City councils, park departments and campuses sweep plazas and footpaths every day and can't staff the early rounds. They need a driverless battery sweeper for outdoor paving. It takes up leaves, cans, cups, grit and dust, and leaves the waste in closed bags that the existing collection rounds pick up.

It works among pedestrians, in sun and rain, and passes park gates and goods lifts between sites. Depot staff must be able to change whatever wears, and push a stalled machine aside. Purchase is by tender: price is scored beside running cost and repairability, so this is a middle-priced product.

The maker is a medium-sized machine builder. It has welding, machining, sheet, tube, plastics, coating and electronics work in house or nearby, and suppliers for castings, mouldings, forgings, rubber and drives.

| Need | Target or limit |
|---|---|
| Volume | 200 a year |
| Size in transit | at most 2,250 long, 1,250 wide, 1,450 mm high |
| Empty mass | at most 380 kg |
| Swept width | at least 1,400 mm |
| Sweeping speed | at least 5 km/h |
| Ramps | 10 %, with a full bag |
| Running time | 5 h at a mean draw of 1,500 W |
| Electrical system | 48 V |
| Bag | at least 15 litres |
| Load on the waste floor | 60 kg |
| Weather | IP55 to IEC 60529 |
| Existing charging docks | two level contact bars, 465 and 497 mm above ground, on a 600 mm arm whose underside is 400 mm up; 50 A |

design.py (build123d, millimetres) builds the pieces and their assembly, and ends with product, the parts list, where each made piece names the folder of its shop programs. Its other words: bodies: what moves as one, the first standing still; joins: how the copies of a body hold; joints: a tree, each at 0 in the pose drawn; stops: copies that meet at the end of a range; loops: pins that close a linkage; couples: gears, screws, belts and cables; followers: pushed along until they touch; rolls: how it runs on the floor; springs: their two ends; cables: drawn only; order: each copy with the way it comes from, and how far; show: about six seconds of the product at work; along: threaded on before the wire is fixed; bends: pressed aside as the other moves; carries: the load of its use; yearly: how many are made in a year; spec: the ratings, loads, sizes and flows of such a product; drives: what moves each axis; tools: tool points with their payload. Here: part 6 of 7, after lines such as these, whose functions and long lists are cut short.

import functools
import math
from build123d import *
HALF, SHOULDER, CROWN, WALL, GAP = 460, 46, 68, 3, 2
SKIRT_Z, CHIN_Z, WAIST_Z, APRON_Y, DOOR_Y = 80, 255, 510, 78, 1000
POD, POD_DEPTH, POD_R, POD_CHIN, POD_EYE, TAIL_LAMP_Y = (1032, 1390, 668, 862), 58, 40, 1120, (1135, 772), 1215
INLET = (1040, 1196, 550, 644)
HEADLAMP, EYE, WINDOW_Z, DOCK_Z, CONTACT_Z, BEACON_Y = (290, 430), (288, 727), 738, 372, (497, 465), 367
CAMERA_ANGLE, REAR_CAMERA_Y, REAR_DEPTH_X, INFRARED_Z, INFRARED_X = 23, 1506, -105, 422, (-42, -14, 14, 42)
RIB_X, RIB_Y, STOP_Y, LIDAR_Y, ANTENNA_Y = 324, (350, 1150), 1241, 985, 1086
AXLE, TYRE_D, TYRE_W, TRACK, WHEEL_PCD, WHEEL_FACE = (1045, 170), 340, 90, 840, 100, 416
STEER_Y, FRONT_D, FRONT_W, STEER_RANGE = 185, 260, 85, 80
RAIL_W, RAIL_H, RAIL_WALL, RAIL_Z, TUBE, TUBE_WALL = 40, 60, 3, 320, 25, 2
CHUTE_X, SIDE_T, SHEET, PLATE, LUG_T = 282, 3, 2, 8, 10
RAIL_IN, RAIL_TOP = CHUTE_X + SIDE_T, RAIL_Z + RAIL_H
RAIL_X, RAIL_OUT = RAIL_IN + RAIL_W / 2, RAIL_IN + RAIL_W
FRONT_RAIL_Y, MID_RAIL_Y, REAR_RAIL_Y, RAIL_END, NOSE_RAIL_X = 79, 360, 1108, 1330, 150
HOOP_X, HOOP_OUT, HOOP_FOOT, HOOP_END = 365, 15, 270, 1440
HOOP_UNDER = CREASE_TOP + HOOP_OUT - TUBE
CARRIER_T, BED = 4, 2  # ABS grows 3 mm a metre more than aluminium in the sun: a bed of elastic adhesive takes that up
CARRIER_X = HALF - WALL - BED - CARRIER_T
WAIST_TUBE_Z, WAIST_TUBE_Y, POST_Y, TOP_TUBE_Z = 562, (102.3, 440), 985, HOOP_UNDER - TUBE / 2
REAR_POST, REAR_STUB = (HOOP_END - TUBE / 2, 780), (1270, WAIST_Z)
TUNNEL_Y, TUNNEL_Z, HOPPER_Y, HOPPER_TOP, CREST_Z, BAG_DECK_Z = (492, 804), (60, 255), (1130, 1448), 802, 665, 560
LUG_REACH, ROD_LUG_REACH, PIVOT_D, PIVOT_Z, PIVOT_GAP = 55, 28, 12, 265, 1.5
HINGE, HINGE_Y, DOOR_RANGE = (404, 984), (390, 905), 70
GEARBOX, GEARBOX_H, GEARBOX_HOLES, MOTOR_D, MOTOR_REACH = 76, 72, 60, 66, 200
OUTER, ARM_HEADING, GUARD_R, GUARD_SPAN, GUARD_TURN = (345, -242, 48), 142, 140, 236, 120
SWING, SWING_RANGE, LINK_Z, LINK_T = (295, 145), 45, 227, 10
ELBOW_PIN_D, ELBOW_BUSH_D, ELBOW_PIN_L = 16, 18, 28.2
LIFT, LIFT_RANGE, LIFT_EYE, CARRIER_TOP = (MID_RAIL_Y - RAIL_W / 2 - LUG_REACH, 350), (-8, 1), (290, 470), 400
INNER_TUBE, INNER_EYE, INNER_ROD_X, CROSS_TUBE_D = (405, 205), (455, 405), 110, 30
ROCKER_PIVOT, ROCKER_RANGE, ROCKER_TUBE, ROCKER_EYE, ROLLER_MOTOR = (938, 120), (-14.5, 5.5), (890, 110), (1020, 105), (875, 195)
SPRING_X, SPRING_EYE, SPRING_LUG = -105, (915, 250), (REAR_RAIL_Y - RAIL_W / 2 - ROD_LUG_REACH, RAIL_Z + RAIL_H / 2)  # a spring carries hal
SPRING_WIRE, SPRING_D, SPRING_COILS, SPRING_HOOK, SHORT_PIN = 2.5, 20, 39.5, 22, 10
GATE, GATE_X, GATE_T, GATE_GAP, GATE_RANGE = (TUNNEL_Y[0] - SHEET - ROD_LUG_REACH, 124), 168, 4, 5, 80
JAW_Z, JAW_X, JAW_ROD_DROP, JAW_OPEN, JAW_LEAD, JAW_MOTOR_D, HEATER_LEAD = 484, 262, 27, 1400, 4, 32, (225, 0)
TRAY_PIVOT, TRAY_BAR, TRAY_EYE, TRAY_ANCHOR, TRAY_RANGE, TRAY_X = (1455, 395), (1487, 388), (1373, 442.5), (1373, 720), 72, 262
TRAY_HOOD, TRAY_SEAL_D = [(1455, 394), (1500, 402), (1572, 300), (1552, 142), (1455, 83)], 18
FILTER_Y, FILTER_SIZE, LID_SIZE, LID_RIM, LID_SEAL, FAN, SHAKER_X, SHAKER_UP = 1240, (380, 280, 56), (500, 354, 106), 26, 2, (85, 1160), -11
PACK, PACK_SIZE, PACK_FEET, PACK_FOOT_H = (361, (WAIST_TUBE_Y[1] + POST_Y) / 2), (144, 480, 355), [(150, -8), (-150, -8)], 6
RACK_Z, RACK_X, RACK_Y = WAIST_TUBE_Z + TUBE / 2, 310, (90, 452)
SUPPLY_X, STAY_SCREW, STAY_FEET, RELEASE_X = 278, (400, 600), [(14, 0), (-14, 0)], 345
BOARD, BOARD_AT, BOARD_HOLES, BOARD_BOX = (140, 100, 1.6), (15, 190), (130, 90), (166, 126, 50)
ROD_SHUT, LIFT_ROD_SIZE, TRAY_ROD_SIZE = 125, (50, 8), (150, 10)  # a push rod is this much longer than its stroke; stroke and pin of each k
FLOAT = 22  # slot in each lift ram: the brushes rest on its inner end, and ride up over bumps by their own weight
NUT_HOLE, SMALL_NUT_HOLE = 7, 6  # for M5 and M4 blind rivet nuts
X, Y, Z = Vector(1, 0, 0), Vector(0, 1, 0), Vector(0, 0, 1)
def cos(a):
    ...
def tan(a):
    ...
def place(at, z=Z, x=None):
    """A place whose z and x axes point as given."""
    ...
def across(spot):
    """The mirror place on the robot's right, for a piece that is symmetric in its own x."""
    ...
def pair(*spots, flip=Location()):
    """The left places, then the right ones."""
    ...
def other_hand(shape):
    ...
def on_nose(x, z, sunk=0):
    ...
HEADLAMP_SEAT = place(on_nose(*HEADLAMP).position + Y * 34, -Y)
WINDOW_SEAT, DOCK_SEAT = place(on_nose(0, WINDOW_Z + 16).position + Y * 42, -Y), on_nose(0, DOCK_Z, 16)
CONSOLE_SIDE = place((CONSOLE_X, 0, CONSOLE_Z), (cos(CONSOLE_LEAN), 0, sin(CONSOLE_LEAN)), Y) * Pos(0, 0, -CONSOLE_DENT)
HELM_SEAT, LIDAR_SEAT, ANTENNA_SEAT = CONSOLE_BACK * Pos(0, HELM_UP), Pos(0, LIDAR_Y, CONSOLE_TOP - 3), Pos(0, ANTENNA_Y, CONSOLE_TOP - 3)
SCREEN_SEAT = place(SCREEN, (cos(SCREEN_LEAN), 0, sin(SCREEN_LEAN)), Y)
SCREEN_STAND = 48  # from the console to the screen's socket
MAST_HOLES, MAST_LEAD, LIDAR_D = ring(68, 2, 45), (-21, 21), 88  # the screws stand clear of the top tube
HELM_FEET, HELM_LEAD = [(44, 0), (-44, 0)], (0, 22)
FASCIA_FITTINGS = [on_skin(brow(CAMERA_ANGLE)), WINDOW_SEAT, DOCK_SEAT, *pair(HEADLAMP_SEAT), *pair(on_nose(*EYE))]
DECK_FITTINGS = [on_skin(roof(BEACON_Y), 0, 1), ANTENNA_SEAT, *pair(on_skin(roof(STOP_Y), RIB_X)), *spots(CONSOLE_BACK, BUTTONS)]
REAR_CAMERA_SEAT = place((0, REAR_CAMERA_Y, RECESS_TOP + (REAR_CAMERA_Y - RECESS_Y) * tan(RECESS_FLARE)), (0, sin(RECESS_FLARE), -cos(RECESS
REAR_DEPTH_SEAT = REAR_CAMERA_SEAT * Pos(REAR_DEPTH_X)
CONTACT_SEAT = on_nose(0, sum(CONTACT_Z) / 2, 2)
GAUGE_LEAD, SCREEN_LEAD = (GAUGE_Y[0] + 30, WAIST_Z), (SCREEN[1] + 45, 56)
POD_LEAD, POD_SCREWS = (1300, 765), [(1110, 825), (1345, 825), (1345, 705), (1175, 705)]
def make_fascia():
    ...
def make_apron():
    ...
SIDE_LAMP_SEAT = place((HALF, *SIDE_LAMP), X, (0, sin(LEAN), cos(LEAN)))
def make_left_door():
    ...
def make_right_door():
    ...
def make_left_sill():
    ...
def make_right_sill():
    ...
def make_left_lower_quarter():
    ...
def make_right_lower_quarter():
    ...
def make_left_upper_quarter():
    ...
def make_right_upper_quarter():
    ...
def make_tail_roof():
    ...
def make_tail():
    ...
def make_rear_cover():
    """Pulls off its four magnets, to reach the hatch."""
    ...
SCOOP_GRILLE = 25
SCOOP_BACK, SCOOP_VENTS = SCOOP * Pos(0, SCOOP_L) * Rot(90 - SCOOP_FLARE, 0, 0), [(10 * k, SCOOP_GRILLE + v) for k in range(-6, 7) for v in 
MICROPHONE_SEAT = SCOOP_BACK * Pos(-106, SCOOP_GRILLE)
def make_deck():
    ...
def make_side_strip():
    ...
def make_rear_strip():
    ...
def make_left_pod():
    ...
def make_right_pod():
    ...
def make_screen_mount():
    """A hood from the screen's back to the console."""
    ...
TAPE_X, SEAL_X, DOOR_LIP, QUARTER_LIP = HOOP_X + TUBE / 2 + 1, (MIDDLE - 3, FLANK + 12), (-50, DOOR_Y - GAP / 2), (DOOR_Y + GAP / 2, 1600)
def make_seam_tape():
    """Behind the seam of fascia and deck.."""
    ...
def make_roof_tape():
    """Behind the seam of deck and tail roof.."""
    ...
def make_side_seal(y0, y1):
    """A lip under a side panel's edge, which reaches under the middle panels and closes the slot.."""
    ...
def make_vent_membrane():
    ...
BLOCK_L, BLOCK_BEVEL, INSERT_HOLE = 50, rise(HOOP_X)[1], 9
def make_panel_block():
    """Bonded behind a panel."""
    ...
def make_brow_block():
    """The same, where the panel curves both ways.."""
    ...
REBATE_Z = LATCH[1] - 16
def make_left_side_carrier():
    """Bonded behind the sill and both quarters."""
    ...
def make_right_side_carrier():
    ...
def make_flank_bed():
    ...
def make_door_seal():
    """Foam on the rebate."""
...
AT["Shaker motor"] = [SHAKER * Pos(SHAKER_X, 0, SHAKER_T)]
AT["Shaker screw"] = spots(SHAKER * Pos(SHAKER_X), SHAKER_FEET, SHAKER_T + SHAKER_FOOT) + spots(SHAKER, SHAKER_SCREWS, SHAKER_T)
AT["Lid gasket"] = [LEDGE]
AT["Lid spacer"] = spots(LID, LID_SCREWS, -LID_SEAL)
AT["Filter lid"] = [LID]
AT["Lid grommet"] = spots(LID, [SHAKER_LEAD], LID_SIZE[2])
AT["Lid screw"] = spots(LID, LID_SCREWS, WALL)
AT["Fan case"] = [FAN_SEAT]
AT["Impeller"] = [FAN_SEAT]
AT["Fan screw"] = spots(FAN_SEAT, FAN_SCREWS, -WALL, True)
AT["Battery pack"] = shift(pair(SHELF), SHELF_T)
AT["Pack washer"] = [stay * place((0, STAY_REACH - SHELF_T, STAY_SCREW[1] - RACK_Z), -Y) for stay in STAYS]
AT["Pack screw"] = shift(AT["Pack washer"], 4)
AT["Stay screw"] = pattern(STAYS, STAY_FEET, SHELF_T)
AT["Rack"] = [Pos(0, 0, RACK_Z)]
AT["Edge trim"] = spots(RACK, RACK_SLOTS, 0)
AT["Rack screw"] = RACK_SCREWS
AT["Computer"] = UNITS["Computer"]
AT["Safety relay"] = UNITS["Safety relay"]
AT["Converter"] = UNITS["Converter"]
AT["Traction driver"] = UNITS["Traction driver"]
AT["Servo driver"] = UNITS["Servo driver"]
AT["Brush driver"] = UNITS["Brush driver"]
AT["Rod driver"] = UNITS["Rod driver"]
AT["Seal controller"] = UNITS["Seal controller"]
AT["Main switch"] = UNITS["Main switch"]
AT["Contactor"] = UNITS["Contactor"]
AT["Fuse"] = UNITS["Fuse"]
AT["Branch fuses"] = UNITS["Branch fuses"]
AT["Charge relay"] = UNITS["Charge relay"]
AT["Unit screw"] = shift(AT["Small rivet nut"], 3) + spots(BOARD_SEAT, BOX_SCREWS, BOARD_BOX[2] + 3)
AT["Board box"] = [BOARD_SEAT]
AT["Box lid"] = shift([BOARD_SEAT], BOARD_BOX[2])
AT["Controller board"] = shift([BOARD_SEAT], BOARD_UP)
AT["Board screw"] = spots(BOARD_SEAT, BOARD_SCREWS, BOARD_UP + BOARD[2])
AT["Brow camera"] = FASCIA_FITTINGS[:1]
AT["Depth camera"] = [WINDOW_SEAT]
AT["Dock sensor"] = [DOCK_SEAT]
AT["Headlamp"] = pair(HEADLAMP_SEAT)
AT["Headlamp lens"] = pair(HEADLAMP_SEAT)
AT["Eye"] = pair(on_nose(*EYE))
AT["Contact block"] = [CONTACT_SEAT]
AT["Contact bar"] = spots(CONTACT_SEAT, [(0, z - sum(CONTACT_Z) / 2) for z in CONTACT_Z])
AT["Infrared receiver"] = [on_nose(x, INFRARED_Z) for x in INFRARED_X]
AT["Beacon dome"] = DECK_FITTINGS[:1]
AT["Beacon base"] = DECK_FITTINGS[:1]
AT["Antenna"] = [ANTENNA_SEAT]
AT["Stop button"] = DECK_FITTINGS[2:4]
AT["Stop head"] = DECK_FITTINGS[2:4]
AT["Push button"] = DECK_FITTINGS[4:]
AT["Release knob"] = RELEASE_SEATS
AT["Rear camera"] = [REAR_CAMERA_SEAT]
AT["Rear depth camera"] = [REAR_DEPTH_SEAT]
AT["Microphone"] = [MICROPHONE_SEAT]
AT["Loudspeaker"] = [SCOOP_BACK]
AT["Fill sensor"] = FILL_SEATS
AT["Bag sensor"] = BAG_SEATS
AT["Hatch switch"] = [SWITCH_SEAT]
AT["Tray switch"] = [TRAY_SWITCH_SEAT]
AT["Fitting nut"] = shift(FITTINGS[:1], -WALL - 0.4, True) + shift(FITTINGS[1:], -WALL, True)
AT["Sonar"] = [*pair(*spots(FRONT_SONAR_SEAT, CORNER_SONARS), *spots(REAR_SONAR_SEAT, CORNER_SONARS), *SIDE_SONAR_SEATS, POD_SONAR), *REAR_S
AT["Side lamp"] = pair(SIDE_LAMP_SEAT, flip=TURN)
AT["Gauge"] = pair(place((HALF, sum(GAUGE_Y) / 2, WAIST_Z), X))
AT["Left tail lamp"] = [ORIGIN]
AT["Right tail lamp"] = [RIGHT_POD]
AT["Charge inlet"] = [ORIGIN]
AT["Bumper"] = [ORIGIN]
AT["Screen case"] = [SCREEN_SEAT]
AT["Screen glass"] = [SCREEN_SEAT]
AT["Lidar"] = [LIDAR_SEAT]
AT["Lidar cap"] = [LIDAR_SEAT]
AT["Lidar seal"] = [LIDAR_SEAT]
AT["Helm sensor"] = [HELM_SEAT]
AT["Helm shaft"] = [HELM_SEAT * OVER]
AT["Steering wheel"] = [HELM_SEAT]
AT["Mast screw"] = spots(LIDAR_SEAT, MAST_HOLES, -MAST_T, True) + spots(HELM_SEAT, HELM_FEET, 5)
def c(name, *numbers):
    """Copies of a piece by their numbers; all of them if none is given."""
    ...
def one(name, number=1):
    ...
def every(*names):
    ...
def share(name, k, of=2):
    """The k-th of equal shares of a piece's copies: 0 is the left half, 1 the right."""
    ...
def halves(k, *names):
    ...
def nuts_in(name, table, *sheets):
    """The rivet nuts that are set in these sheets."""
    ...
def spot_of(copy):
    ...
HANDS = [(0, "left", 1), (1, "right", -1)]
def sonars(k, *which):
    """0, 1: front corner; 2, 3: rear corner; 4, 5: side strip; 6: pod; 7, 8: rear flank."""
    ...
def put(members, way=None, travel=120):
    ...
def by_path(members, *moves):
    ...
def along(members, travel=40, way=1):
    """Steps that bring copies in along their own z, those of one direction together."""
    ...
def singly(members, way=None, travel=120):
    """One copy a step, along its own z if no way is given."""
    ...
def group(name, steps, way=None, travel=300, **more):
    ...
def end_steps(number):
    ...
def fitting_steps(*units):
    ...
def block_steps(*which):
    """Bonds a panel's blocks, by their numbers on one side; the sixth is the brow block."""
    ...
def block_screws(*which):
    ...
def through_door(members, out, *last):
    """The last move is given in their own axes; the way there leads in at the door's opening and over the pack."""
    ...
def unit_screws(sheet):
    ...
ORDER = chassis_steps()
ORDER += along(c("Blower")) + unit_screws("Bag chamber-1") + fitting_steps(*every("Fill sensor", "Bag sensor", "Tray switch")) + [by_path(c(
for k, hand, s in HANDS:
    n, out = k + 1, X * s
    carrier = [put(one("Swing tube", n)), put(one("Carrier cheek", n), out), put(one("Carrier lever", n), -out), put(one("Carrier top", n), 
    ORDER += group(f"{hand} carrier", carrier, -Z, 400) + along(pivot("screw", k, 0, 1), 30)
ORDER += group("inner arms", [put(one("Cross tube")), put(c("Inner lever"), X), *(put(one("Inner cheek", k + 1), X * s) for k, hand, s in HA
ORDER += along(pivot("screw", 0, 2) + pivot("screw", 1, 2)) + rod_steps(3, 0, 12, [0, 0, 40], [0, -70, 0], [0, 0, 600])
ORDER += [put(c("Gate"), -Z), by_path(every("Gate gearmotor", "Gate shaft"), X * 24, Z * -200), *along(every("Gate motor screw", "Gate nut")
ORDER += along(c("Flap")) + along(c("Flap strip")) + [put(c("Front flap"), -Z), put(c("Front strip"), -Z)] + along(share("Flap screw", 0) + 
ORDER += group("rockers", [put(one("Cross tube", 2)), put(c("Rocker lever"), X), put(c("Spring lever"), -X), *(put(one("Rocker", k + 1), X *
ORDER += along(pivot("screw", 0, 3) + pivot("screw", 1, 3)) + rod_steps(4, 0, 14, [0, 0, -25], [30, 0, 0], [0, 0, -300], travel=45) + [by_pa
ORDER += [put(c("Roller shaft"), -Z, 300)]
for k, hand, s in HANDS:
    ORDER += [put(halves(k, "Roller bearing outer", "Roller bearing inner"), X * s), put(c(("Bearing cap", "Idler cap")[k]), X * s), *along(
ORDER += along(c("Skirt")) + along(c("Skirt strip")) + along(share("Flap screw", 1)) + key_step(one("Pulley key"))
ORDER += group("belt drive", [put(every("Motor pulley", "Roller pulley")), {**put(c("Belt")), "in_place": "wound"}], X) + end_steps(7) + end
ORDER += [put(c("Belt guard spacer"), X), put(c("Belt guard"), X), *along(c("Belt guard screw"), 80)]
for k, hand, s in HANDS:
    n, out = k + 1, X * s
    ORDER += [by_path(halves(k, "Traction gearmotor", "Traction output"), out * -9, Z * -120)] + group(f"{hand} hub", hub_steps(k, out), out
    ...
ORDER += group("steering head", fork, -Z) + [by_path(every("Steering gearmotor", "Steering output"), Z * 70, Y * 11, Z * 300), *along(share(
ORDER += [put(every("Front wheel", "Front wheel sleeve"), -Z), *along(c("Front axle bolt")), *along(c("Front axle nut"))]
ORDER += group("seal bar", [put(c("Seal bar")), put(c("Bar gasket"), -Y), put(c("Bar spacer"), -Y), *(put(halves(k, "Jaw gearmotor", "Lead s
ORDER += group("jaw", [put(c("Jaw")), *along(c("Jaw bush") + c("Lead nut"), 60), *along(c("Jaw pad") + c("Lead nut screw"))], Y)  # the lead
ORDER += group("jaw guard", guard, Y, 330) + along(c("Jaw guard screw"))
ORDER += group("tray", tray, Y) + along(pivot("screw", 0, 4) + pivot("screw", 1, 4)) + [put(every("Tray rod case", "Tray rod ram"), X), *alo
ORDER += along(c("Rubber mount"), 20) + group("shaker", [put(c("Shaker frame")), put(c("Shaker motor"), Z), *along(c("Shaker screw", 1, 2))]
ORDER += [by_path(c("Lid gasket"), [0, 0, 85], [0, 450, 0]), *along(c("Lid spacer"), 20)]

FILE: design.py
ORDER += group("filter lid", [put(c("Filter lid")), put(c("Lid grommet"), Z), put(every("Fan case", "Impeller"), Z), *along(c("Fan screw"))], path=[[0, 0, 45], [0, 110, 0], [0, 0, 33], [0, 400, 0]]) + along(c("Lid screw"))
ORDER += [put(c("Lidar") + c("Lidar cap"), Z), *along(c("Mast screw", 1, 2))]
ON_RACK, ON_SHELF = ([copy for copy in every(*RACKED) if (spot_of(copy).position.Y < RACK_Y[1]) == ahead] for ahead in (True, False))
board = [put(c("Controller board"), Z), *along(c("Board screw")), put(c("Box lid"), Z), *along(c("Unit screw")[-len(BOX_SCREWS):])]
rack = [put(c("Rack")), *along(c("Edge trim") + nuts_in("Small rivet nut", SMALL_NUTS, "Rack-1")), put(ON_RACK + c("Board box"), Z), *unit_screws("Rack-1"), *board]
ORDER += group("rack", rack, Z) + along(c("Rack screw")) + [put(ON_SHELF, Z), *unit_screws("Supply shelf-1")] + fitting_steps(*c("Release knob"))
ORDER += group("apron", [put(c("Apron")), put(c("Bumper"), -Y), *block_steps(0), *along(sonars(0, 0, 1) + sonars(1, 0, 1))], path=[[0, -70, 0], [0, 0, 300]]) + block_screws(0)
fascia = fitting_steps(*every("Brow camera", "Depth camera", "Dock sensor", "Eye"), *(halves(k, "Headlamp", "Headlamp lens") for k in (0, 1)), every("Contact block", "Contact bar"))
ORDER += group("fascia", [put(c("Fascia")), *block_steps(1, 5), *fascia, *along(c("Infrared receiver")), put(c("Seam tape"), -Z, 20)], -Y) + block_screws(1, 5)
ORDER += group("tail", [put(c("Tail")), *fitting_steps(*every("Rear camera", "Rear depth camera"))], Y) + along(c("Magnet cup")) + along(c("Cover screw"))
ORDER += group("tail roof", [put(c("Tail roof")), *block_steps(4), put(c("Roof tape"), -Z, 20)], Z) + block_screws(4)
deck = fitting_steps(every("Beacon base", "Beacon dome"), one("Antenna"), *(halves(k, "Stop button", "Stop head") for k in (0, 1)), *c("Push button"), one("Microphone"))
ORDER += group("deck", [put(c("Deck")), *block_steps(2, 3), *deck, *along(c("Vent membrane"), way=-1), *along(c("Loudspeaker"), way=-1), put(c("Screen mount"), Plane(CONSOLE_SIDE).z_dir), put(every("Screen case", "Screen glass"), Plane(SCREEN_SEAT).z_dir)], Z) + block_screws(2, 3)
ORDER += [put(c("Lidar seal"), Z), put(every("Helm sensor", "Helm shaft"), Plane(HELM_SEAT).z_dir), *along(c("Mast screw", 3, 4)), *along(c("Steering wheel")), *end_steps(9)]
for k, hand, s in HANDS:
    n, out, Hand = k + 1, X * s, hand.title()
    skins = every(f"{Hand} sill", f"{Hand} lower quarter", f"{Hand} upper quarter", f"{Hand} pod", f"{Hand} tail lamp") + c("Side strip", n) + every("Rear strip", "Charge inlet") * k
    flank = [put(c(f"{Hand} side carrier")), *along(c("Cable bush", n)), *singly(halves(k, "Flank bed", "Door seal") + skins, out), put(c(f"{Hand} quarter seal"), -out), *along(share("Pod screw", k)), *along(sonars(k, *range(2, 9)))]
    ORDER += [*group(f"{hand} flank", flank, out), *along(share("Carrier screw", k)), put(one("Gauge", n), out)]
    ORDER += [by_path(one("Battery pack", n), Z * (REBATE_Z + 3 + PACK_FOOT_H - RAIL_TOP - SHELF_T), out * 250), *through_door(share("Pack stay", k), out, 0, -14, 24), *through_door(halves(k, "Stay screw", "Pack washer", "Pack screw"), out, 0, 0, 24)]
    ORDER += [put([leaf, arm], out) for leaf, arm in zip(share("Hinge leaf", k), share("Hinge arm", k))] + through_door(share("Hinge screw", k), out, 0, 0, 40)
    ORDER += group(f"{hand} door frame", [put(c(f"{Hand} door frame")), put(c(f"{Hand} latch") + c("Latch bolt", n), out)], path=[[0, 0, LATCH_THROW], list(out * 120)]) + along(share("Arm screw", k)) + [put(one("Door bed", n), out)]
    ORDER += group(f"{hand} door", [put(c(f"{Hand} door")), put(one("Side lamp", n), out), put(c(f"{Hand} side seal"), -out)], out) + [put(halves(k, "Rim", "Tyre"), out), *along(share("Wheel bolt", k)), put(one("Wheel cap", n), out)]
# What wears goes in last, as it is changed in service: brushes from below, filter and film through the hatch
ORDER += [put(c("Disc brush"), -Z), *along(c("Brush screw"))]
for half, (k, _, s) in zip(c("Roller brush"), HANDS):
    ORDER += [by_path(half, Y * -13 * s, Z * -60, Y * 6 * s, Z * -260), *(by_path(screw, Y * -60 * s, X * 21.5 * end, Z * -260) for screw, end in zip(share("Roller screw", k), (1, -1)))]
ORDER += [*(by_path(members, [0, 0, -100], [0, 500, 0]) for members in (every("Filter", "Filter seal"), c("Thumb screw")[len(HATCH_SCREWS):])), put(every("Film cassette", "Cassette seal", "Cassette pad"), Y, 420)]
ORDER += group("hatch", [put(c("Hatch")), put(c("Hatch gasket"), -Y)], Y) + along(c("Thumb screw")[:len(HATCH_SCREWS)]) + group("rear cover", [put(c("Rear cover")), put(c("Cover magnet"), -Y)], Y)


# ---- Cables

# Rail            Source                                          Feeds
# 48 V 80 A       two packs in parallel, main switch, fuse        the two-pole contactor; and, ahead of it, through a 15 A fuse and the minus bar, the converter. 8 mm leads are 16 mm2
# 48 V, switched  contactor, branch fuses                         traction driver (60 A) and servo driver (50 A), by two 10 mm2 leads each; brush drivers and seal controller (15 A each), by 2 x 2.5 mm2
# 58 V 50 A       dock contacts or inlet, charge relay, its fuse  the packs. Contacts and inlet are dead until a charger feeds them; the relay's interlock holds the drives off while the plug is in
# 24 V 15 A       converter                                       safety relay, and through its contacts the contactor's coil, both brakes and both rod drivers
# 12 V 12 A       converter                                       computer, and through it lidar, cameras, microphone, loudspeaker, screen and helm sensor; controller board (5 A fuse), and through it lamps and sonars
# Load                                                            Driver or input, and cable
# Traction motors 2 x 600 W, brakes, encoders                     traction driver, 40 A peak and a brake output each; 10 mm hybrid cables, 4 mm2 a phase, along the rails
# Steering 200 W, roller 500 W, fan 300 W                         servo driver, 25 A peak each; 7, 8 and 7 mm hybrid cables
# Discs 4 x 90 W, swings 2 x 40 W (48 V)                          a brush driver for each side, 6 A a motor; 6 and 5 mm cables along the arms
# Lift rods 4 x 40 W, gate 10 W (24 V)                            front rod driver, 5 A each; 5 mm cables
# Jaw motors 2 x 30 W, tray rod, shaker (24 V)                    rear rod driver, 5 A each; 5 mm cables
# Heater band 300 W, blower 40 W (48 V), fill and bag sensors     seal controller; 5 and 4 mm cables
# Stop buttons, nose edge, guard rings, tray edge, hatch switch   safety relay, yellow cables; it cuts 48 V and 24 V, so all drives and the heater stop, and tells the board
# Traction driver's safe torque off, and the brakes' 24 V         safety relay, by a six-core cable of their own: the brakes close even while the rolling motors keep the 48 V bus alive
# Tray switch                                                     safety relay, which enables jaw and heater only while the tray is shut. The tray opens only with the jaw open and the band under 50 C
# Lidar, sonars and rear depth camera                             computer, which holds the speed to what stops within their clear field, and drops the safety relay if that field is entered
# Loudspeaker                                                     computer, which warns before the robot starts, reverses, swings an arm out or works the tray, and of a fault
# Buttons: forward and back (held to run), sweep, manual mode     controller board, an input each, by a five-core cable
# Lamps, beacon, sonars, gauges, dock sensors                     controller board, which has the computer, the drivers and both packs' BMS on CAN (blue cables)
BEND = 4  # bend radius in diameters
LOW, HIGH, SIDE_LANE, ROOF_LANE, FLANK_LANE = 520, 690, 890, 985, 436  # heights of the looms, and x of the one behind the sills
CABLES = []


def cable(d, *way, hand=1, colour="black", bend=BEND):
    """From terminal to terminal round corners. A body's name makes the next corner a free bend; what follows rides on that body."""
    points, bodies, body = [], [], "frame"
    for item in way:
        if isinstance(item, str):
            body = item
        else:
            x, y, z = Vector(item)
            points.append(Vector(x * hand, y, z))
            bodies.append(body)
    runs = [b - a for a, b in zip(points, points[1:])]
    backs = [0, *(bend * d * (1 + 2 * (bodies[k] != bodies[k + 1])) * tan(a.get_angle(b) / 2) for k, (a, b) in enumerate(zip(runs, runs[1:]))), 0]
    room = [(run.length - 1) / max(a + b, 1) for run, a, b in zip(runs, backs, backs[1:])]
    stations = [(bodies[0], points[0], runs[0])]
    for k in range(1, len(runs)):
        back = backs[k] * min(1, room[k - 1], room[k])
        stations += [(bodies[k - 1], points[k] - runs[k - 1].normalized() * back, runs[k - 1]), (bodies[k], points[k] + runs[k].normalized() * back, runs[k])]
    stations.append((bodies[-1], points[-1], runs[-1]))
    CABLES.append({"d": d, "finish": f"{colour} rubber", "through": [[on, [round(v, 2) for v in at], [round(v, 4) for v in run.normalized()]] for on, at, run in stations]})


def plug(name, socket, z, copy=0, out=18, hand=1):
    """So far out of a unit's socket, and up or down to z."""
    (u, v), mouth = sockets(name)[socket], RACKED[name][0][1] / 2 + PLUG_OUT
    foot, turn = ((UNITS[name][copy] * Pos(u, mouth + y, v)).position for y in (-PLUG_DEPTH, out))
    return [Vector(p.X * hand, p.Y, height) for p, height in ((foot, foot.Z), (turn, turn.Z), (turn, z))]


def socket(name, z, hand=1):
    """Up from a socket of the controller board."""
    x, y, top = (BOARD_SEAT * Pos(*BOARD_SOCKETS[name], BOARD_UP + BOARD[2])).position
    return [(x * hand, y, top), (x * hand, y, z)]


def into(seat, depth=14, lead=24, u=0, v=0):
    """Into the back of a fitting."""
    return [(seat * Pos(u, v, -z)).position for z in (depth + lead, depth)]


def link(d, first, second, *between, **more):
    cable(d, *first[::-1], *between, *second, **more)


def patch(d, first, second, z=HIGH, out=(18, 18), **more):
    """Between two units, each given by its name, its socket and, if it is the second copy, 1."""
    ends = [plug(name, socket, z, *copy, out=reach) for (name, socket, *copy), reach in zip((first, second), out)]
    cable(d, *ends[0], *ends[1][::-1], **more)


def chain(seats, lead=15):
    for a, b in zip(seats, seats[1:]):
        link(3, into(a, lead=lead), into(b, lead=lead))


def rod_motor(eyes):
    return into(eyes[0] * Pos(0, 36, 125) * OVER, 0, 30)


def axle_way(x, y):
    """Behind the lift rods, along the main rail and in under the chute; x and y keep cables apart."""
    return [(x, MID_RAIL_Y + x - 340, LOW), (x, MID_RAIL_Y + x - 340, AXLE_LEAD[1]), (x, AXLE_LEAD[0] + y, AXLE_LEAD[1])]


def hopper_way(x, y, z):
    """Back between the packs, clear of their way out; out behind the middle post, and along the side plate to y."""
    return [(x - 110, 800, z), (x - 110, POST_Y + x - 300, z), (x, POST_Y + x - 300, z), (x, y, z)]


def bagger_way(x, y, z):
    """On down the side plate and in under the chute."""
    return [*hopper_way(x, BAGGER_LEAD[0] + y, z)[:2], (x, BAGGER_LEAD[0] + y, z), (x, BAGGER_LEAD[0] + y, BAGGER_LEAD[1])]


def post(k, end, y, z, lead=48):
    """Into a socket of a pack: end -1 is the front."""
    return into(place((HANDS[k][2] * (PACK[0] - y), PACK[1] + end * PACK_SIZE[1] / 2, RAIL_TOP + SHELF_T + z), Y * -end), 12, lead)


# Supply
for pole, sign, colour in ((0, "plus", "red"), (1, "minus", "black")):
    left_front, left_rear, right_front, right_rear = (post(k, end, *PACK_POSTS[pole][1:], 48 + 12 * pole) for k in (0, 1) for end in (-1, 1))
    link(8, left_rear, right_rear, *((p[0].X, p[0].Y, 828 + 12 * pole) for p in (left_rear, right_rear)), colour=colour)
    switch = plug("Main switch", f"{sign} in", left_front[0].Z, out=24)
    link(8, left_front, switch[::-1], (switch[0].X, left_front[0].Y, left_front[0].Z), colour=colour)
    patch(8, ("Main switch", f"{sign} out"), ("Fuse", f"{sign} in"), HIGH + 12 * pole, (22, 22), colour=colour)
    patch(8, ("Fuse", f"{sign} out"), ("Contactor", f"{sign} in"), HIGH + 24 + 12 * pole, (22 + 14 * pole, 22 + 14 * pole), colour=colour)
    patch(5, ("Fuse", f"{sign} converter"), ("Converter", sign), HIGH - 36 + 8 * pole, (44, 18), colour=colour)
    patch(8, ("Contactor", f"{sign} out"), ("Branch fuses", f"{sign} in"), HIGH - 12 + 12 * pole, (48 - 14 * pole, 22), colour=colour)
    patch(7, ("Branch fuses", f"{sign} servo"), ("Servo driver", sign), HIGH + 48, (40, 20), colour=colour)
    patch(7, ("Branch fuses", f"{sign} traction"), ("Traction driver", sign), HIGH + 48, (40, 20), colour=colour)
    contact, relay = into(CONTACT_SEAT, lead=50, u=5 - 10 * pole), plug("Charge relay", f"{sign} dock", HIGH + 38, out=20)
    link(7, contact, relay[::-1], (contact[0].X, contact[0].Y, relay[2].Z), colour=colour)
    relay = plug("Charge relay", f"{sign} out", right_front[0].Z, out=20)
    link(7, relay[::-1], right_front, (relay[0].X - 60, right_front[0].Y, right_front[0].Z), colour=colour)
for k, (name, d, colour) in enumerate((("pilot", 4, "yellow"), ("plus inlet", 7, "red"), ("minus inlet", 7, "black"))):
    inlet, over = into(place((-HALF, INLET[0] + 120 - 24 * k, INLET[2] + 47), -X), 34, 30), 866 - 9 * k
    link(d, inlet, plug("Charge relay", name, over, out=42)[::-1], (inlet[0].X, inlet[0].Y, over), (inlet[0].X, POST_Y + 45, over), (-200, POST_Y + 45, over), colour=colour)
for k, hand, s in HANDS:
    patch(7, ("Branch fuses", f"{hand} brushes"), ("Brush driver", "supply", k), HIGH + 36 - 12 * k, (20, 20))
patch(7, ("Branch fuses", "bagger"), ("Seal controller", "supply"), HIGH + 12, (20, 20))
patch(5, ("Converter", "computer"), ("Computer", "supply"), HIGH + 4)
patch(6, ("Converter", "safety"), ("Safety relay", "supply"), HIGH + 14, (18, 28))
patch(6, ("Safety relay", "front rods"), ("Rod driver", "supply"), HIGH - 20)
patch(6, ("Safety relay", "rear rods"), ("Rod driver", "supply", 1), HIGH - 6)
patch(4, ("Safety relay", "coil"), ("Contactor", "coil"), HIGH + 70)
link(5, plug("Converter", "board", HIGH - 14)[::-1], socket("supply", HIGH - 14)[::-1])

# CAN bus, ended in the left pack; and the stop circuit
link(4, plug("Computer", "board", HIGH - 25)[::-1], socket("computer", HIGH - 25)[::-1], colour="blue")
link(4, plug("Servo driver", "bus in", HIGH - 32, out=12)[::-1], socket("drivers", HIGH - 32)[::-1], colour="blue")
BUS = [("Servo driver", 0), ("Rod driver", 0), ("Brush driver", 0), ("Brush driver", 1), ("Traction driver", 0), ("Rod driver", 1), ("Seal controller", 0)]
for k, ((first, i), (second, j)) in enumerate(zip(BUS, BUS[1:])):
    patch(4, (first, "bus out", i), (second, "bus in", j), HIGH - 46 + 6 * (k % 2), (12, 12 - 3 * (k % 2)), colour="blue")
front_bus, left_bus, right_bus = post(1, -1, 0, PACK_BUS_Z, 30), *(post(k, 1, 0, PACK_BUS_Z, 76) for k in (0, 1))
link(4, plug("Seal controller", "bus out", front_bus[0].Z)[::-1], front_bus, (-SUPPLY_X, front_bus[0].Y, front_bus[0].Z), colour="blue")
link(4, right_bus, left_bus, *((p[0].X, p[0].Y, 820) for p in (right_bus, left_bus)), colour="blue")
link(4, plug("Safety relay", "board", HIGH - 40)[::-1], socket("safety", HIGH - 40)[::-1], colour="yellow")
patch(4, ("Safety relay", "computer"), ("Computer", "safety"), HIGH + 22, colour="yellow")
patch(4, ("Safety relay", "charger"), ("Charge relay", "interlock"), HIGH + 78, (26, 42), colour="yellow")
patch(6, ("Safety relay", "traction"), ("Traction driver", "safe"), HIGH + 30, (26, 18), colour="yellow")
patch(4, ("Safety relay", "jaw"), ("Rod driver", "enable", 1), HIGH + 86, (30, 18), colour="yellow")
patch(4, ("Safety relay", "heater"), ("Seal controller", "enable"), HIGH + 62, colour="yellow")
LEFT_STOP, RIGHT_STOP = DECK_FITTINGS[2:4]
link(5, plug("Safety relay", "stop", SIDE_LANE)[::-1], into(LEFT_STOP, lead=102, v=-5), (SUPPLY_X, POST_Y + 30, SIDE_LANE), (RIB_X + 3, 1100, SIDE_LANE), colour="yellow")
link(5, into(LEFT_STOP, lead=50, v=5), into(RIGHT_STOP, lead=50), *((s * RIB_X, 1330, 942) for s in (1, -1)), colour="yellow")
edge = on_nose(60, CHIN_Z, -6).position
cable(3, *plug("Safety relay", "edge", HIGH + 20), (edge.X, 54, HIGH + 20), (edge.X, 54, CHIN_Z - 16), (edge.X, edge.Y, CHIN_Z - 16), (edge.X, edge.Y, CHIN_Z - 1), colour="yellow")
back = into(SWITCH_SEAT, lead=30)
cable(4, *plug("Safety relay", "hatch", SIDE_LANE - 10, out=26), *((-x, y, z) for x, y, z in hopper_way(362, back[0].Y, SIDE_LANE - 10)), (-362, back[0].Y, back[0].Z), *back, colour="yellow")
back = into(across(TRAY_SWITCH_SEAT), lead=30)
cable(4, *plug("Safety relay", "tray switch", SIDE_LANE - 16, out=26, hand=-1), *hopper_way(368, TRAY_EYE[0], SIDE_LANE - 16), (368, TRAY_EYE[0], back[0].Z), *back, hand=-1, colour="yellow")
x, y, z = RAIL_IN + 5, RAIL_END + 12, TRAY_PIVOT[1] - 40  # down the side plate, under the tray's lug and into the edge near its hinge
way = [*hopper_way(374, y, SIDE_LANE - 22), (374, y, WAIST_Z), (x, y, WAIST_Z - 40), (x, y, z), "tray", (x, TRAY_PIVOT[0] + 2, z), (TRAY_X + TRAY_SEAL_D / 2 + 1, TRAY_PIVOT[0] + 2, z)]
cable(3, *plug("Safety relay", "tray edge", SIDE_LANE - 22, out=26, hand=-1), *way, hand=-1, colour="yellow")

# Motors: each cable holds the phases or leads, and the cores of the motor's brake, encoder, switches and thermistor
cable(7, *plug("Servo driver", "steering", LOW, out=20), (226, 470, LOW), (0, 470, LOW), (0, 470, 432), (0, STEER_Y + 230, 432), colour="orange")
cable(8, *plug("Servo driver", "roller", LOW, out=25), (246, 360, LOW), *axle_way(340, -6), (0, AXLE_LEAD[0] - 6, AXLE_LEAD[1]), "rockers", (0, *ROLLER_MOTOR), (ROCKER_OUT - PLATE - 240, *ROLLER_MOTOR), colour="orange")
cable(7, *plug("Servo driver", "fan", ROOF_LANE - 10, out=20), (236, 1040, ROOF_LANE - 10), (FAN[0] + 95, FAN[1], ROOF_LANE + 15), (FAN[0] + 42, FAN[1], ROOF_LANE + 15), colour="orange")
cable(5, *plug("Rod driver", "fourth", LOW, out=25), (92, 360, LOW), *((-x, y, z) for x, y, z in axle_way(340, -7)), (-70, AXLE_LEAD[0] - 7, AXLE_LEAD[1]), "roller lift case", rod_motor(LIFT_RODS[3])[0] - X * 70, *rod_motor(LIFT_RODS[3]))
cable(5, *plug("Rod driver", "second", LOW + 16, out=25), (128, 400, LOW + 16), (GATE_DRIVE.position.X + 72, GATE[0], LOW + 16), (GATE_DRIVE.position.X + 72, GATE[0], GATE[1] + 16))
cable(5, *plug("Rod driver", "third", LOW + 10, out=25), (110, 450, LOW + 10), "inner lift case", rod_motor(LIFT_RODS[2])[0] + Y * 40, rod_motor(LIFT_RODS[2])[1])
cable(5, *plug("Rod driver", "fourth", SIDE_LANE + 10, 1, 26), *hopper_way(380, TRAY_ANCHOR[0] - 36, SIDE_LANE + 10), rod_motor(TRAY_ROD)[0] + X * 66, "tray rod case", *rod_motor(TRAY_ROD))
shaker = (SHAKER_LEAD[0], FILTER_Y, HOPPER_TOP + SHAKER_UP + SHAKER_T + 22)
cable(5, *plug("Rod driver", "second", ROOF_LANE - 20, 1, 26), (shaker[0], 900, ROOF_LANE - 20), (*shaker[:2], ROOF_LANE - 20), shaker, (SHAKER_X - 48, *shaker[1:]))
lead = [(HEATER_LEAD[0], BAGGER_LEAD[0] + 3, z) for z in (BAGGER_LEAD[1], JAW_Z)]
cable(5, *plug("Seal controller", "heater", SIDE_LANE - 20, out=26), *bagger_way(342, 3, SIDE_LANE - 20), *lead, (HEATER_LEAD[0], BAR_FACE, JAW_Z))
lead = [(-BLOWER[0], BAGGER_LEAD[0] + 3, z) for z in (BAGGER_LEAD[1], BLOWER[1] + 20)]
cable(5, *plug("Seal controller", "blower", SIDE_LANE - 20, out=26, hand=-1), *bagger_way(342, 3, SIDE_LANE - 20), *lead, hand=-1)
LINK = place((*SWING, LINK_Z + LINK_T / 2), Z, Vector(ELBOW_AT.X, ELBOW_AT.Y) - Vector(*SWING))
RING_END = GUARD * Rot(0, 0, GUARD_TURN) * place(((GUARD_R - 6) * cos(GUARD_SPAN / 2), -113, -8.5), X)

for k, hand, s in HANDS:
    box, start = (HUB_X - 180, AXLE[0], AXLE[1] + 66), plug("Traction driver", hand, LOW - 12, out=28, hand=s)
    cable(10, *start, (start[0].X, 374, LOW - 12), (354, 374, LOW - 12), *axle_way(354, 6)[1:], (box[0], AXLE_LEAD[0] + 6, AXLE_LEAD[1]), (*box[:2], AXLE_LEAD[1]), box, hand=s, colour="orange")
    beside = [(LINK * Pos(u, -40)).position for u in (30, 245)]
    motor = into(DISC_DRIVES[0] * place((MOTOR_REACH, 0, GEARBOX_H / 2), -X), 0, 75)
    down = [(215, 230, LOW - 10), (215, 230, 378), (beside[0].X - 8, 130, 378)]
    cable(6, *plug("Brush driver", "outer", LOW - 10, k, 25, s), *down, f"{hand} swing", *beside, f"{hand} elbow", *motor, hand=s)
    aside = Vector(-5, 5, -5)
    cable(4, *plug("Safety relay", f"{hand} ring", LOW + 20, out=16, hand=s), *(aside + p for p in down), f"{hand} swing", *(aside + p for p in beside), f"{hand} elbow", motor[0] - Z * 50, *into(RING_END, 0, 20), hand=s, colour="yellow")
    motor, start = into(DISC_DRIVES[1] * place((MOTOR_REACH, 0, GEARBOX_H / 2), -X), 0, 55), plug("Brush driver", "inner", LOW - 26, k, 25, s)
    cable(6, *start, (start[0].X, 386, LOW - 26), (LOOM_X - 2, 386, LOW - 26), (LOOM_X - 2, 386, AXLE_LEAD[1] + 10), (LOOM_X, motor[0].Y, AXLE_LEAD[1] + 10), "inner arms", *motor, hand=s)
    motor = into(SWING_DRIVE * place((MOTOR_REACH, 0, GEARBOX_H / 2), -X), 0, 26)
    cable(5, *plug("Brush driver", "swing", LOW + 10, k, 25, s), f"{hand} carrier", (motor[0].X, motor[0].Y, LOW + 10), *motor, hand=s)
    motor = rod_motor(LIFT_RODS[0])
    cable(5, *plug("Rod driver", ("first", "fifth")[k], LOW + 20, 0, 25, s), f"{hand} lift case", motor[0] - X * 110, *motor, hand=s)
    lead = [(JAW_X, BAGGER_LEAD[0] - 3, z) for z in (BAGGER_LEAD[1], JAW_Z - JAW_MOTOR_D / 2)]
    cable(5, *plug("Rod driver", ("fifth", "first")[k], SIDE_LANE - 30, 1, 26, s), *bagger_way(332, -3, SIDE_LANE - 30), *lead, hand=s)
    back = into(FILL_SEATS[0], lead=56)
    cable(4, *plug("Seal controller", f"{hand} sensor", SIDE_LANE - 2, out=26, hand=s), *hopper_way(back[0].X, back[0].Y, SIDE_LANE - 2), *back, hand=s, colour="grey")
    back = into(BAG_SEATS[0], lead=60)
    cable(4, *plug("Seal controller", f"{hand} beam", SIDE_LANE - 36, out=26, hand=s), *hopper_way(back[0].X, back[0].Y, SIDE_LANE - 36), *back, hand=s, colour="grey")
    knob, z, brake = into(RELEASE_SEATS[0], lead=30), AXLE_LEAD[1] - 9, HUB_X - 258  # the Bowden cable of the brake's hand release
    cable(5, *knob[::-1], (LOOM_X - 10, LIFT[0] + 35, LOW - 70), (LOOM_X, LIFT[0] + 35, z), (LOOM_X, AXLE_LEAD[0], z), (brake, AXLE_LEAD[0], z), (brake, AXLE[0], z), (brake, AXLE[0], AXLE[1] + 42), hand=s, bend=10)

# Sensors of the computer
for name, seat, lead in (("right eye", AT["Eye"][1], 60), ("left eye", AT["Eye"][0], 90), ("depth", WINDOW_SEAT, 50), ("brow", FASCIA_FITTINGS[0], 50)):
    back = into(seat, lead=lead)
    link(5, plug("Computer", name, back[0].Z)[::-1], back, colour="grey")
for name, x, back in (("lidar", -116, into(LIDAR_SEAT, 0, 80, *MAST_LEAD)), ("antenna", -124, into(ANTENNA_SEAT, lead=45)), ("helm", -132, into(HELM_SEAT, 0, 50, *HELM_LEAD))):
    link(5, plug("Computer", name, ROOF_LANE)[::-1], back, (x, back[0].Y, ROOF_LANE), (x, back[0].Y, back[0].Z), colour="grey")
back = into(MICROPHONE_SEAT, lead=40)
link(4, plug("Computer", "microphone", ROOF_LANE - 12)[::-1], back, (back[0].X, back[0].Y, ROOF_LANE - 12), colour="grey")
back = into(CONSOLE_SIDE, -SCREEN_STAND, 70, *SCREEN_LEAD)
link(5, plug("Computer", "screen", ROOF_LANE + 8)[::-1], back, (-140, back[0].Y, ROOF_LANE + 8), colour="grey")
back = into(REAR_CAMERA_SEAT, lead=14)
link(4, plug("Computer", "rear camera", 955)[::-1], back, (-148, 1330, 955), (0, 1440, 955), colour="grey")
back = into(REAR_DEPTH_SEAT, lead=14)
link(4, plug("Computer", "rear depth", 948)[::-1], back, (-156, 1330, 948), (REAR_DEPTH_X, 1440, 948), colour="grey")
back = into(SCOOP_BACK, WALL + 34, 30, v=SCOOP_GRILLE)
link(4, plug("Computer", "speaker", ROOF_LANE - 28)[::-1], back, (back[0].X, back[0].Y, ROOF_LANE - 28), colour="grey")

# Lamps, buttons and range sensors of the controller board; those of one socket are looped from each to the next
lamps = [into(seat, lead=25) for seat in pair(HEADLAMP_SEAT)]
link(4, socket("headlamps", HIGH)[::-1], lamps[0], (200, 70, HIGH), (200, 70, 490), (HEADLAMP[0], lamps[0][0].Y, 490))
link(4, *lamps)
for name, x, back in (("dock", 18, into(DOCK_SEAT, lead=19)), ("infrared", -24, into(AT["Infrared receiver"][0], lead=30))):
    link(4, socket(name, HIGH)[::-1], back, (x, back[0].Y, HIGH), (x, back[0].Y, LOW - 80))
chain(AT["Infrared receiver"])  # six cores: each receiver has its own signal
link(4, socket("beacon", 950)[::-1], into(DECK_FITTINGS[0], lead=56))
back = into(DECK_FITTINGS[4], lead=50)
link(4, socket("buttons", ROOF_LANE - 20)[::-1], back, (back[0].X, back[0].Y, ROOF_LANE - 20))
chain(DECK_FITTINGS[4:])  # five cores: each button has its own
for k, hand, s in HANDS:
    seats = [across(spot_of(sonar)) if k else spot_of(sonar) for sonar in sonars(k, 1, 0, 4, 5, 7, 8, 3, 2, 6)]
    gauge = into(place((HALF, *GAUGE_LEAD), X), 0, HALF - FLANK_LANE)
    backs = [into(seat, lead=15) for seat in seats]
    link(3, socket(f"{hand} sonars", HIGH, s)[::-1], backs[0], (405, 135, HIGH), (405, 135, backs[0][0].Z), hand=s)
    for a, b, *between in ((0, 1), (1, 2), (2, 3), (4, 5), (5, 6, (FLANK_LANE - 10, 1440, backs[6][0].Z)), (6, 7)):
        link(3, backs[a], backs[b], *between, hand=s)
    link(3, backs[3], gauge, *((FLANK_LANE + 4, y, WAIST_Z) for y in (300, 1040)), hand=s)
    link(3, gauge, backs[4], *((FLANK_LANE, REAR_STUB[0] + y, WAIST_Z - 24) for y in (-35, 25)), hand=s)
    lamp = place((HALF + POD_DEPTH, *POD_LEAD), X)
    link(4, socket(f"{hand} pod", SIDE_LANE + 18, s)[::-1], into(lamp, lead=90), (SUPPLY_X - 14, MID_RAIL_Y, SIDE_LANE + 18), (SUPPLY_X - 14, POST_Y + 30, SIDE_LANE + 18), (414, POST_Y + 60, SIDE_LANE + 18), (414, POD_LEAD[0], SIDE_LANE + 18), hand=s)
    y, z = POD_LEAD[0], POD_LEAD[1] - 7  # the sonars' bus goes on into the pod, under the lamp's lead
    link(3, backs[7], backs[8], (FLANK_LANE - 16, 1445, backs[7][0].Z + 30), (FLANK_LANE - 16, 1445, z), (FLANK_LANE - 16, y, z), (backs[8][0].X - 12, y, z), hand=s)
    back = into(SIDE_LAMP_SEAT * Pos(120), 12, 24)
    axis = [(HINGE[0], y, HINGE[1]) for y in (600, 470)]  # it twists along the hinge's axis
    cable(4, *socket(f"{hand} door", HOOP_UNDER - 14, s), (*axis[0][:2], HOOP_UNDER - 14), axis[0], f"{hand} door", axis[1], (back[0].X, axis[1][1], back[0].Z), *back, hand=s)


def copies(name, piece):
    return [spot * piece for spot in AT[name]]


if __name__ == "__main__":
    assembly = Compound(children=[
        *copies("Fascia", make_fascia()),  # Fascia
        *copies("Apron", make_apron()),  # Apron
        *copies("Left door", make_left_door()),  # Left door
        *copies("Right door", make_right_door()),  # Right door
        *copies("Left sill", make_left_sill()),  # Left sill
        *copies("Right sill", make_right_sill()),  # Right sill
        *copies("Left lower quarter", make_left_lower_quarter()),  # Left lower quarter
        *copies("Right lower quarter", make_right_lower_quarter()),  # Right lower quarter
        *copies("Left upper quarter", make_left_upper_quarter()),  # Left upper quarter
        *copies("Right upper quarter", make_right_upper_quarter()),  # Right upper quarter
        *copies("Tail", make_tail()),  # Tail
        *copies("Tail roof", make_tail_roof()),  # Tail roof
        *copies("Rear cover", make_rear_cover()),  # Rear cover
        *copies("Deck", make_deck()),  # Deck
        *copies("Side strip", make_side_strip()),  # Side strip
        *copies("Rear strip", make_rear_strip()),  # Rear strip
        *copies("Left pod", make_left_pod()),  # Left pod
        *copies("Right pod", make_right_pod()),  # Right pod
        *copies("Screen mount", make_screen_mount()),  # Screen mount
        *copies("Panel block", make_panel_block()),  # Panel block
        *copies("Brow block", make_brow_block()),  # Brow block
        *copies("Left side carrier", make_left_side_carrier()),  # Left side carrier
        *copies("Right side carrier", make_right_side_carrier()),  # Right side carrier
        *copies("Left door frame", make_left_door_frame()),  # Left door frame
        *copies("Right door frame", make_right_door_frame()),  # Right door frame
        *copies("Flank bed", make_flank_bed()),  # Flank bed
        *copies("Door bed", make_door_bed()),  # Door bed
        *copies("Door seal", make_door_seal()),  # Door seal
        *copies("Block insert", make_ring(6, INSERT_HOLE, -10, 0)),  # Block insert
        *copies("Block screw", make_block_screw()),  # Block screw
        *copies("Block washer", make_ring(8, 16, BLOCK_SHOULDER - BLOCK_WASHER_T, BLOCK_SHOULDER)),  # Block washer
        *copies("Tube insert", make_tube_insert()),  # Tube insert
        *copies("Carrier screw", make_countersunk_screw(5, 16)),  # Carrier screw
        *copies("Pod screw", make_tapping_screw()),  # Pod screw
        *copies("Cover spacer", make_cover_spacer()),  # Cover spacer
        *copies("Seam tape", make_seam_tape()),  # Seam tape
        *copies("Roof tape", make_roof_tape()),  # Roof tape
        *copies("Left side seal", make_side_seal(*DOOR_LIP)),  # Left side seal
        *copies("Right side seal", other_hand(make_side_seal(*DOOR_LIP))),  # Right side seal
        *copies("Left quarter seal", make_side_seal(*QUARTER_LIP)),  # Left quarter seal
        *copies("Right quarter seal", other_hand(make_side_seal(*QUARTER_LIP))),  # Right quarter seal
        *copies("Vent membrane", make_vent_membrane()),  # Vent membrane
        *copies("Cover screw", make_countersunk_screw(5, 20)),  # Cover screw
        *copies("Magnet cup", make_magnet_cup()),  # Magnet cup
        *copies("Cover magnet", make_magnet()),  # Cover magnet
        *copies("Hinge leaf", make_hinge_fixed()),  # Hinge leaf
        *copies("Hinge arm", make_hinge_moving()),  # Hinge arm
        *copies("Hinge screw", make_socket_screw(5, 8)),  # Hinge screw
        *copies("Arm screw", make_countersunk_screw(5, 10)),  # Arm screw
        *copies("Left latch", make_latch(1)),  # Left latch
        *copies("Right latch", make_latch(-1)),  # Right latch
        *copies("Latch bolt", make_latch_bolt()),  # Latch bolt
        *copies("Main rail", make_rail(RAIL_END - MID_RAIL_Y - RAIL_W / 2)),  # Main rail
        *copies("Middle rail", make_rail(2 * RAIL_OUT)),  # Middle rail
        *copies("Front rail", make_rail(2 * HOOP_X - TUBE)),  # Front rail
        *copies("Rear rail", make_rail(2 * CHUTE_X)),  # Rear rail
        *copies("Nose rail", make_nose_rail()),  # Nose rail
        *copies("Steering plate", make_steering_plate()),  # Steering plate
        *copies("Axle plate", make_axle_plate()),  # Axle plate
        *copies("Side plate", make_side_plate()),  # Side plate
        *copies("Chute roof", make_chute_roof()),  # Chute roof
        *copies("Hopper top", make_hopper_top()),  # Hopper top
        *copies("Chute floor", make_chute_floor()),  # Chute floor
        *copies("Bag chamber", make_bag_chamber()),  # Bag chamber
        *copies("Hopper slope", make_hopper_slope()),  # Hopper slope
        *copies("Side slope", make_side_slope()),  # Side slope
        *copies("Mouth frame", make_mouth_frame()),  # Mouth frame
        *copies("Cassette rail", make_cassette_rail()),  # Cassette rail
        *copies("Pivot lug", make_pivot_lug(LUG_T)),  # Pivot lug
        *copies("Floating lug", make_pivot_lug(PLATE)),  # Floating lug
        *copies("Rocker lug", make_rocker_lug(LUG_T)),  # Rocker lug

        *copies("Floating rocker lug", make_rocker_lug(PLATE)),  # Floating rocker lug
        *copies("Rod lug", make_rod_lug()),  # Rod lug
        *copies("Tapped lug", make_rod_lug(6)),  # Tapped lug
        *copies("Gate lug", make_gate_lug()),  # Gate lug
        *copies("Fitting lug", make_fitting_lug()),  # Fitting lug
        *copies("Guard lug", make_rod_lug(5)),  # Guard lug
        *copies("Anchor boss", make_anchor_boss()),  # Anchor boss
        *copies("Anchor plate", make_anchor_plate()),  # Anchor plate
        *copies("Loom hanger", make_loom_hanger()),  # Loom hanger
        *copies("Left hoop", make_left_hoop()),  # Left hoop
        *copies("Right hoop", make_right_hoop()),  # Right hoop
        *copies("Front post", make_post(WAIST_TUBE_Z - TUBE / 2 - RAIL_TOP)),  # Front post
        *copies("Middle post", make_post(HOOP_UNDER - TUBE - RAIL_TOP)),  # Middle post
        *copies("Rear post", make_post(HOOP_UNDER - TUBE - REAR_POST[1])),  # Rear post
        *copies("Waist tube", make_waist_tube()),  # Waist tube
        *copies("Top tube", make_post(2 * CARRIER_X)),  # Top tube
        *copies("Tail stub", make_post(HOOP_X + TUBE / 2 - RAIL_IN)),  # Tail stub
        *copies("Middle stub", make_middle_stub()),  # Middle stub
        *copies("Rear stub", make_post(CARRIER_X - RAIL_IN)),  # Rear stub
        *copies("Mast", make_post(LIDAR_SEAT.position.Z - MAST_T - HOOP_UNDER)),  # Mast
        *copies("Column", make_column()),  # Column
        *copies("Mast plate", make_mast_plate()),  # Mast plate
        *copies("Helm plate", make_helm_plate()),  # Helm plate
        *copies("Pack shelf", make_pack_shelf()),  # Pack shelf
        *copies("Pack stay", make_pack_stay()),  # Pack stay
        *copies("Supply shelf", make_supply_shelf()),  # Supply shelf
        *copies("Bumper bar", make_bumper_bar()),  # Bumper bar
        *copies("Dock stay", make_dock_stay()),  # Dock stay
        *copies("Sill stay", make_sill_stay()),  # Sill stay
        *copies("Edge buffer", make_edge_buffer()),  # Edge buffer
        *copies("Rivet nut", make_rivet_nut(5, NUT_HOLE)),  # Rivet nut
        *copies("Small rivet nut", make_rivet_nut(4, SMALL_NUT_HOLE)),  # Small rivet nut
        *copies("Loom bush", make_flanged_bush(28, LOOM_HOLE, SIDE_T + 2, 36, 1.5)),  # Loom bush
        *copies("Cable bush", make_flanged_bush(12, 18, CARRIER_T, 22, 1.5)),  # Cable bush
        *copies("Hub housing", make_hub_housing()),  # Hub housing
        *copies("Axle", make_axle()),  # Axle
        *copies("Bearing spacer", make_bearing_spacer()),  # Bearing spacer
        *copies("Hub bearing outer", make_ring(41, 62, 0, BALL_W)),  # Hub bearing outer
        *copies("Hub bearing inner", make_ring(30, 40.9, 0, BALL_W)),  # Hub bearing inner
        *copies("Hub seal", make_ring(40, 62.1, 0, 7)),  # Hub seal
        *copies("Shaft nut", make_slotted_nut()),  # Shaft nut
        *copies("Drive key", make_key(LONG_KEY)),  # Drive key
        *copies("Traction gearmotor", make_traction_gearmotor()),  # Traction gearmotor
        *copies("Traction output", make_hollow_output(*DRIVE_OUTPUT)),  # Traction output
        *copies("Hub screw", make_socket_screw(8, 30)),  # Hub screw
        *copies("Rim", make_rim()),  # Rim
        *copies("Tyre", make_tyre()),  # Tyre
        *copies("Wheel bolt", make_wheel_bolt()),  # Wheel bolt
        *copies("Wheel cap", make_wheel_cap()),  # Wheel cap
        *copies("Steering stem", make_steering_stem()),  # Steering stem
        *copies("Fork crown", make_fork_crown()),  # Fork crown
        *copies("Fork leg", make_fork_leg()),  # Fork leg
        *copies("Taper cup", make_taper_cup()),  # Taper cup
        *copies("Taper cone", make_taper_cone()),  # Taper cone
        *copies("Steering gearmotor", make_steering_gearmotor()),  # Steering gearmotor
        *copies("Steering output", make_hollow_output(*DRIVE_OUTPUT)),  # Steering output
        *copies("Front wheel", make_front_wheel()),  # Front wheel
        *copies("Front wheel sleeve", make_front_wheel_sleeve()),  # Front wheel sleeve
        *copies("Front axle bolt", make_socket_screw(16, 140)),  # Front axle bolt
        *copies("Front axle nut", make_nut(16, 24, 19.6)),  # Front axle nut
        *copies("Pivot bush", make_flanged_bush(PIVOT_D, BUSH_HOLE, PLATE, 20, 1)),  # Pivot bush
        *copies("Pivot screw", make_shoulder_screw(PIVOT_D, 10)),  # Pivot screw
        *copies("Floating screw", make_shoulder_screw(PIVOT_D, 16)),  # Floating screw
        *copies("Lift rod case", make_push_rod_case(*LIFT_ROD_SIZE)),  # Lift rod case
        *copies("Lift rod ram", make_push_rod_ram(*LIFT_ROD_SIZE, FLOAT)),  # Lift rod ram
        *copies("Tray rod case", make_push_rod_case(*TRAY_ROD_SIZE)),  # Tray rod case
        *copies("Tray rod ram", make_push_rod_ram(*TRAY_ROD_SIZE)),  # Tray rod ram
        *copies("Rod pin", make_shoulder_screw(8, 20)),  # Rod pin
        *copies("Tray pin", make_shoulder_screw(10, 20)),  # Tray pin
        *copies("Short pin", make_shoulder_screw(8, SHORT_PIN)),  # Short pin
        *copies("Rod pin nut", make_nut(6, 10, 7)),  # Rod pin nut
        *copies("Carrier cheek", make_carrier_cheek()),  # Carrier cheek
        *copies("Carrier lever", make_carrier_cheek(lever=True)),  # Carrier lever
        *copies("Carrier top", make_carrier_top()),  # Carrier top
        *copies("Swing tube", make_swing_tube()),  # Swing tube
        *copies("Swing bush", make_flanged_bush(25, 28, 20, 35, SWING_FLANGE)),  # Swing bush
        *copies("Swing shaft", make_swing_shaft()),  # Swing shaft
        *copies("Inner link", make_inner_link()),  # Inner link
        *copies("Swing gearmotor", make_swing_gearmotor()),  # Swing gearmotor
        *copies("Swing output", make_hollow_output(0, GEARBOX_H)),  # Swing output
        *copies("Swing drive screw", make_socket_screw(6, 80)),  # Swing drive screw
        *copies("Outer link", make_outer_link()),  # Outer link
        *copies("Motor bracket", make_motor_bracket()),  # Motor bracket
        *copies("Strut lug", make_strut_lug()),  # Strut lug
        *copies("Elbow bush", make_flanged_bush(ELBOW_PIN_D, ELBOW_BUSH_D, 11, 24, 1)),  # Elbow bush
        *copies("Elbow pin", make_elbow_pin()),  # Elbow pin
        *copies("Stop screw", make_socket_screw(8, 10)),  # Stop screw
        *copies("Strut tube", make_strut_tube()),  # Strut tube
        *copies("Strut rod", make_strut_rod()),  # Strut rod
        *copies("Strut pin", make_shoulder_screw(8, STRUT_PIN)),  # Strut pin
        *copies("Guard", make_guard()),  # Guard
        *copies("Guard ring", make_guard_ring()),  # Guard ring
        *copies("Guard screw", make_button_screw(4, 10)),  # Guard screw
        *copies("Disc gearmotor", make_disc_gearmotor()),  # Disc gearmotor
        *copies("Disc shaft", make_keyed_output(69.8, 8, -23)),  # Disc shaft
        *copies("Disc drive screw", make_button_screw(6, 16)),  # Disc drive screw
        *copies("Brush hub", make_brush_hub()),  # Brush hub
        *copies("Disc brush", make_disc_brush()),  # Disc brush
        *copies("Brush screw", make_socket_screw(6, 25)),  # Brush screw
        *copies("End washer", make_ring(8.4, 23, 0, 4)),  # End washer
        *copies("End screw", make_socket_screw(8, 20)),  # End screw
        *copies("Inner cheek", make_inner_cheek()),  # Inner cheek
        *copies("Inner deck", make_inner_deck()),  # Inner deck
        *copies("Cross tube", make_cross_tube()),  # Cross tube
        *copies("Inner lever", make_lever(INNER_TUBE, INNER_EYE)),  # Inner lever
        *copies("Rocker", make_rocker()),  # Rocker
        *copies("Rocker lever", make_lever(ROCKER_TUBE, ROCKER_EYE)),  # Rocker lever
        *copies("Spring lever", make_lever(ROCKER_TUBE, SPRING_EYE, 6)),  # Spring lever
        *copies("Rocker spring", make_rocker_spring()),  # Rocker spring
        *copies("Bearing cap", make_bearing_cap()),  # Bearing cap
        *copies("Idler cap", make_bearing_cap(IDLER_FLOAT)),  # Idler cap
        *copies("Cap screw", make_socket_screw(8, 14)),  # Cap screw
        *copies("Roller bearing outer", make_ring(28.7, 47, 0, 14)),  # Roller bearing outer
        *copies("Roller bearing inner", make_ring(20, 28.6, 0, 14)),  # Roller bearing inner
        *copies("Roller shaft", make_roller_shaft()),  # Roller shaft
        *copies("Roller brush", make_roller_brush()),  # Roller brush
        *copies("Roller screw", make_socket_screw(6, 30)),  # Roller screw
        *copies("Pulley key", make_key(SHORT_KEY)),  # Pulley key
        *copies("Roller gearmotor", make_roller_gearmotor()),  # Roller gearmotor
        *copies("Roller motor shaft", make_keyed_output(PLATE + 39.8 - ROCKER_OUT, -PULLEY_X[0], 1 - PULLEY_X[1])),  # Roller motor shaft
        *copies("Roller motor screw", make_button_screw(6, 20)),  # Roller motor screw
        *copies("Roller motor washer", make_ring(6.4, 17, 0, 3)),  # Roller motor washer
        *copies("Motor pulley", make_pulley(PULLEY_R[0])),  # Motor pulley
        *copies("Roller pulley", make_pulley(PULLEY_R[1])),  # Roller pulley
        *copies("Belt", make_belt()),  # Belt
        *copies("Belt guard", make_belt_guard()),  # Belt guard
        *copies("Belt guard spacer", make_ring(5.5, 10, 0, 60)),  # Belt guard spacer
        *copies("Belt guard screw", make_socket_screw(5, 70)),  # Belt guard screw
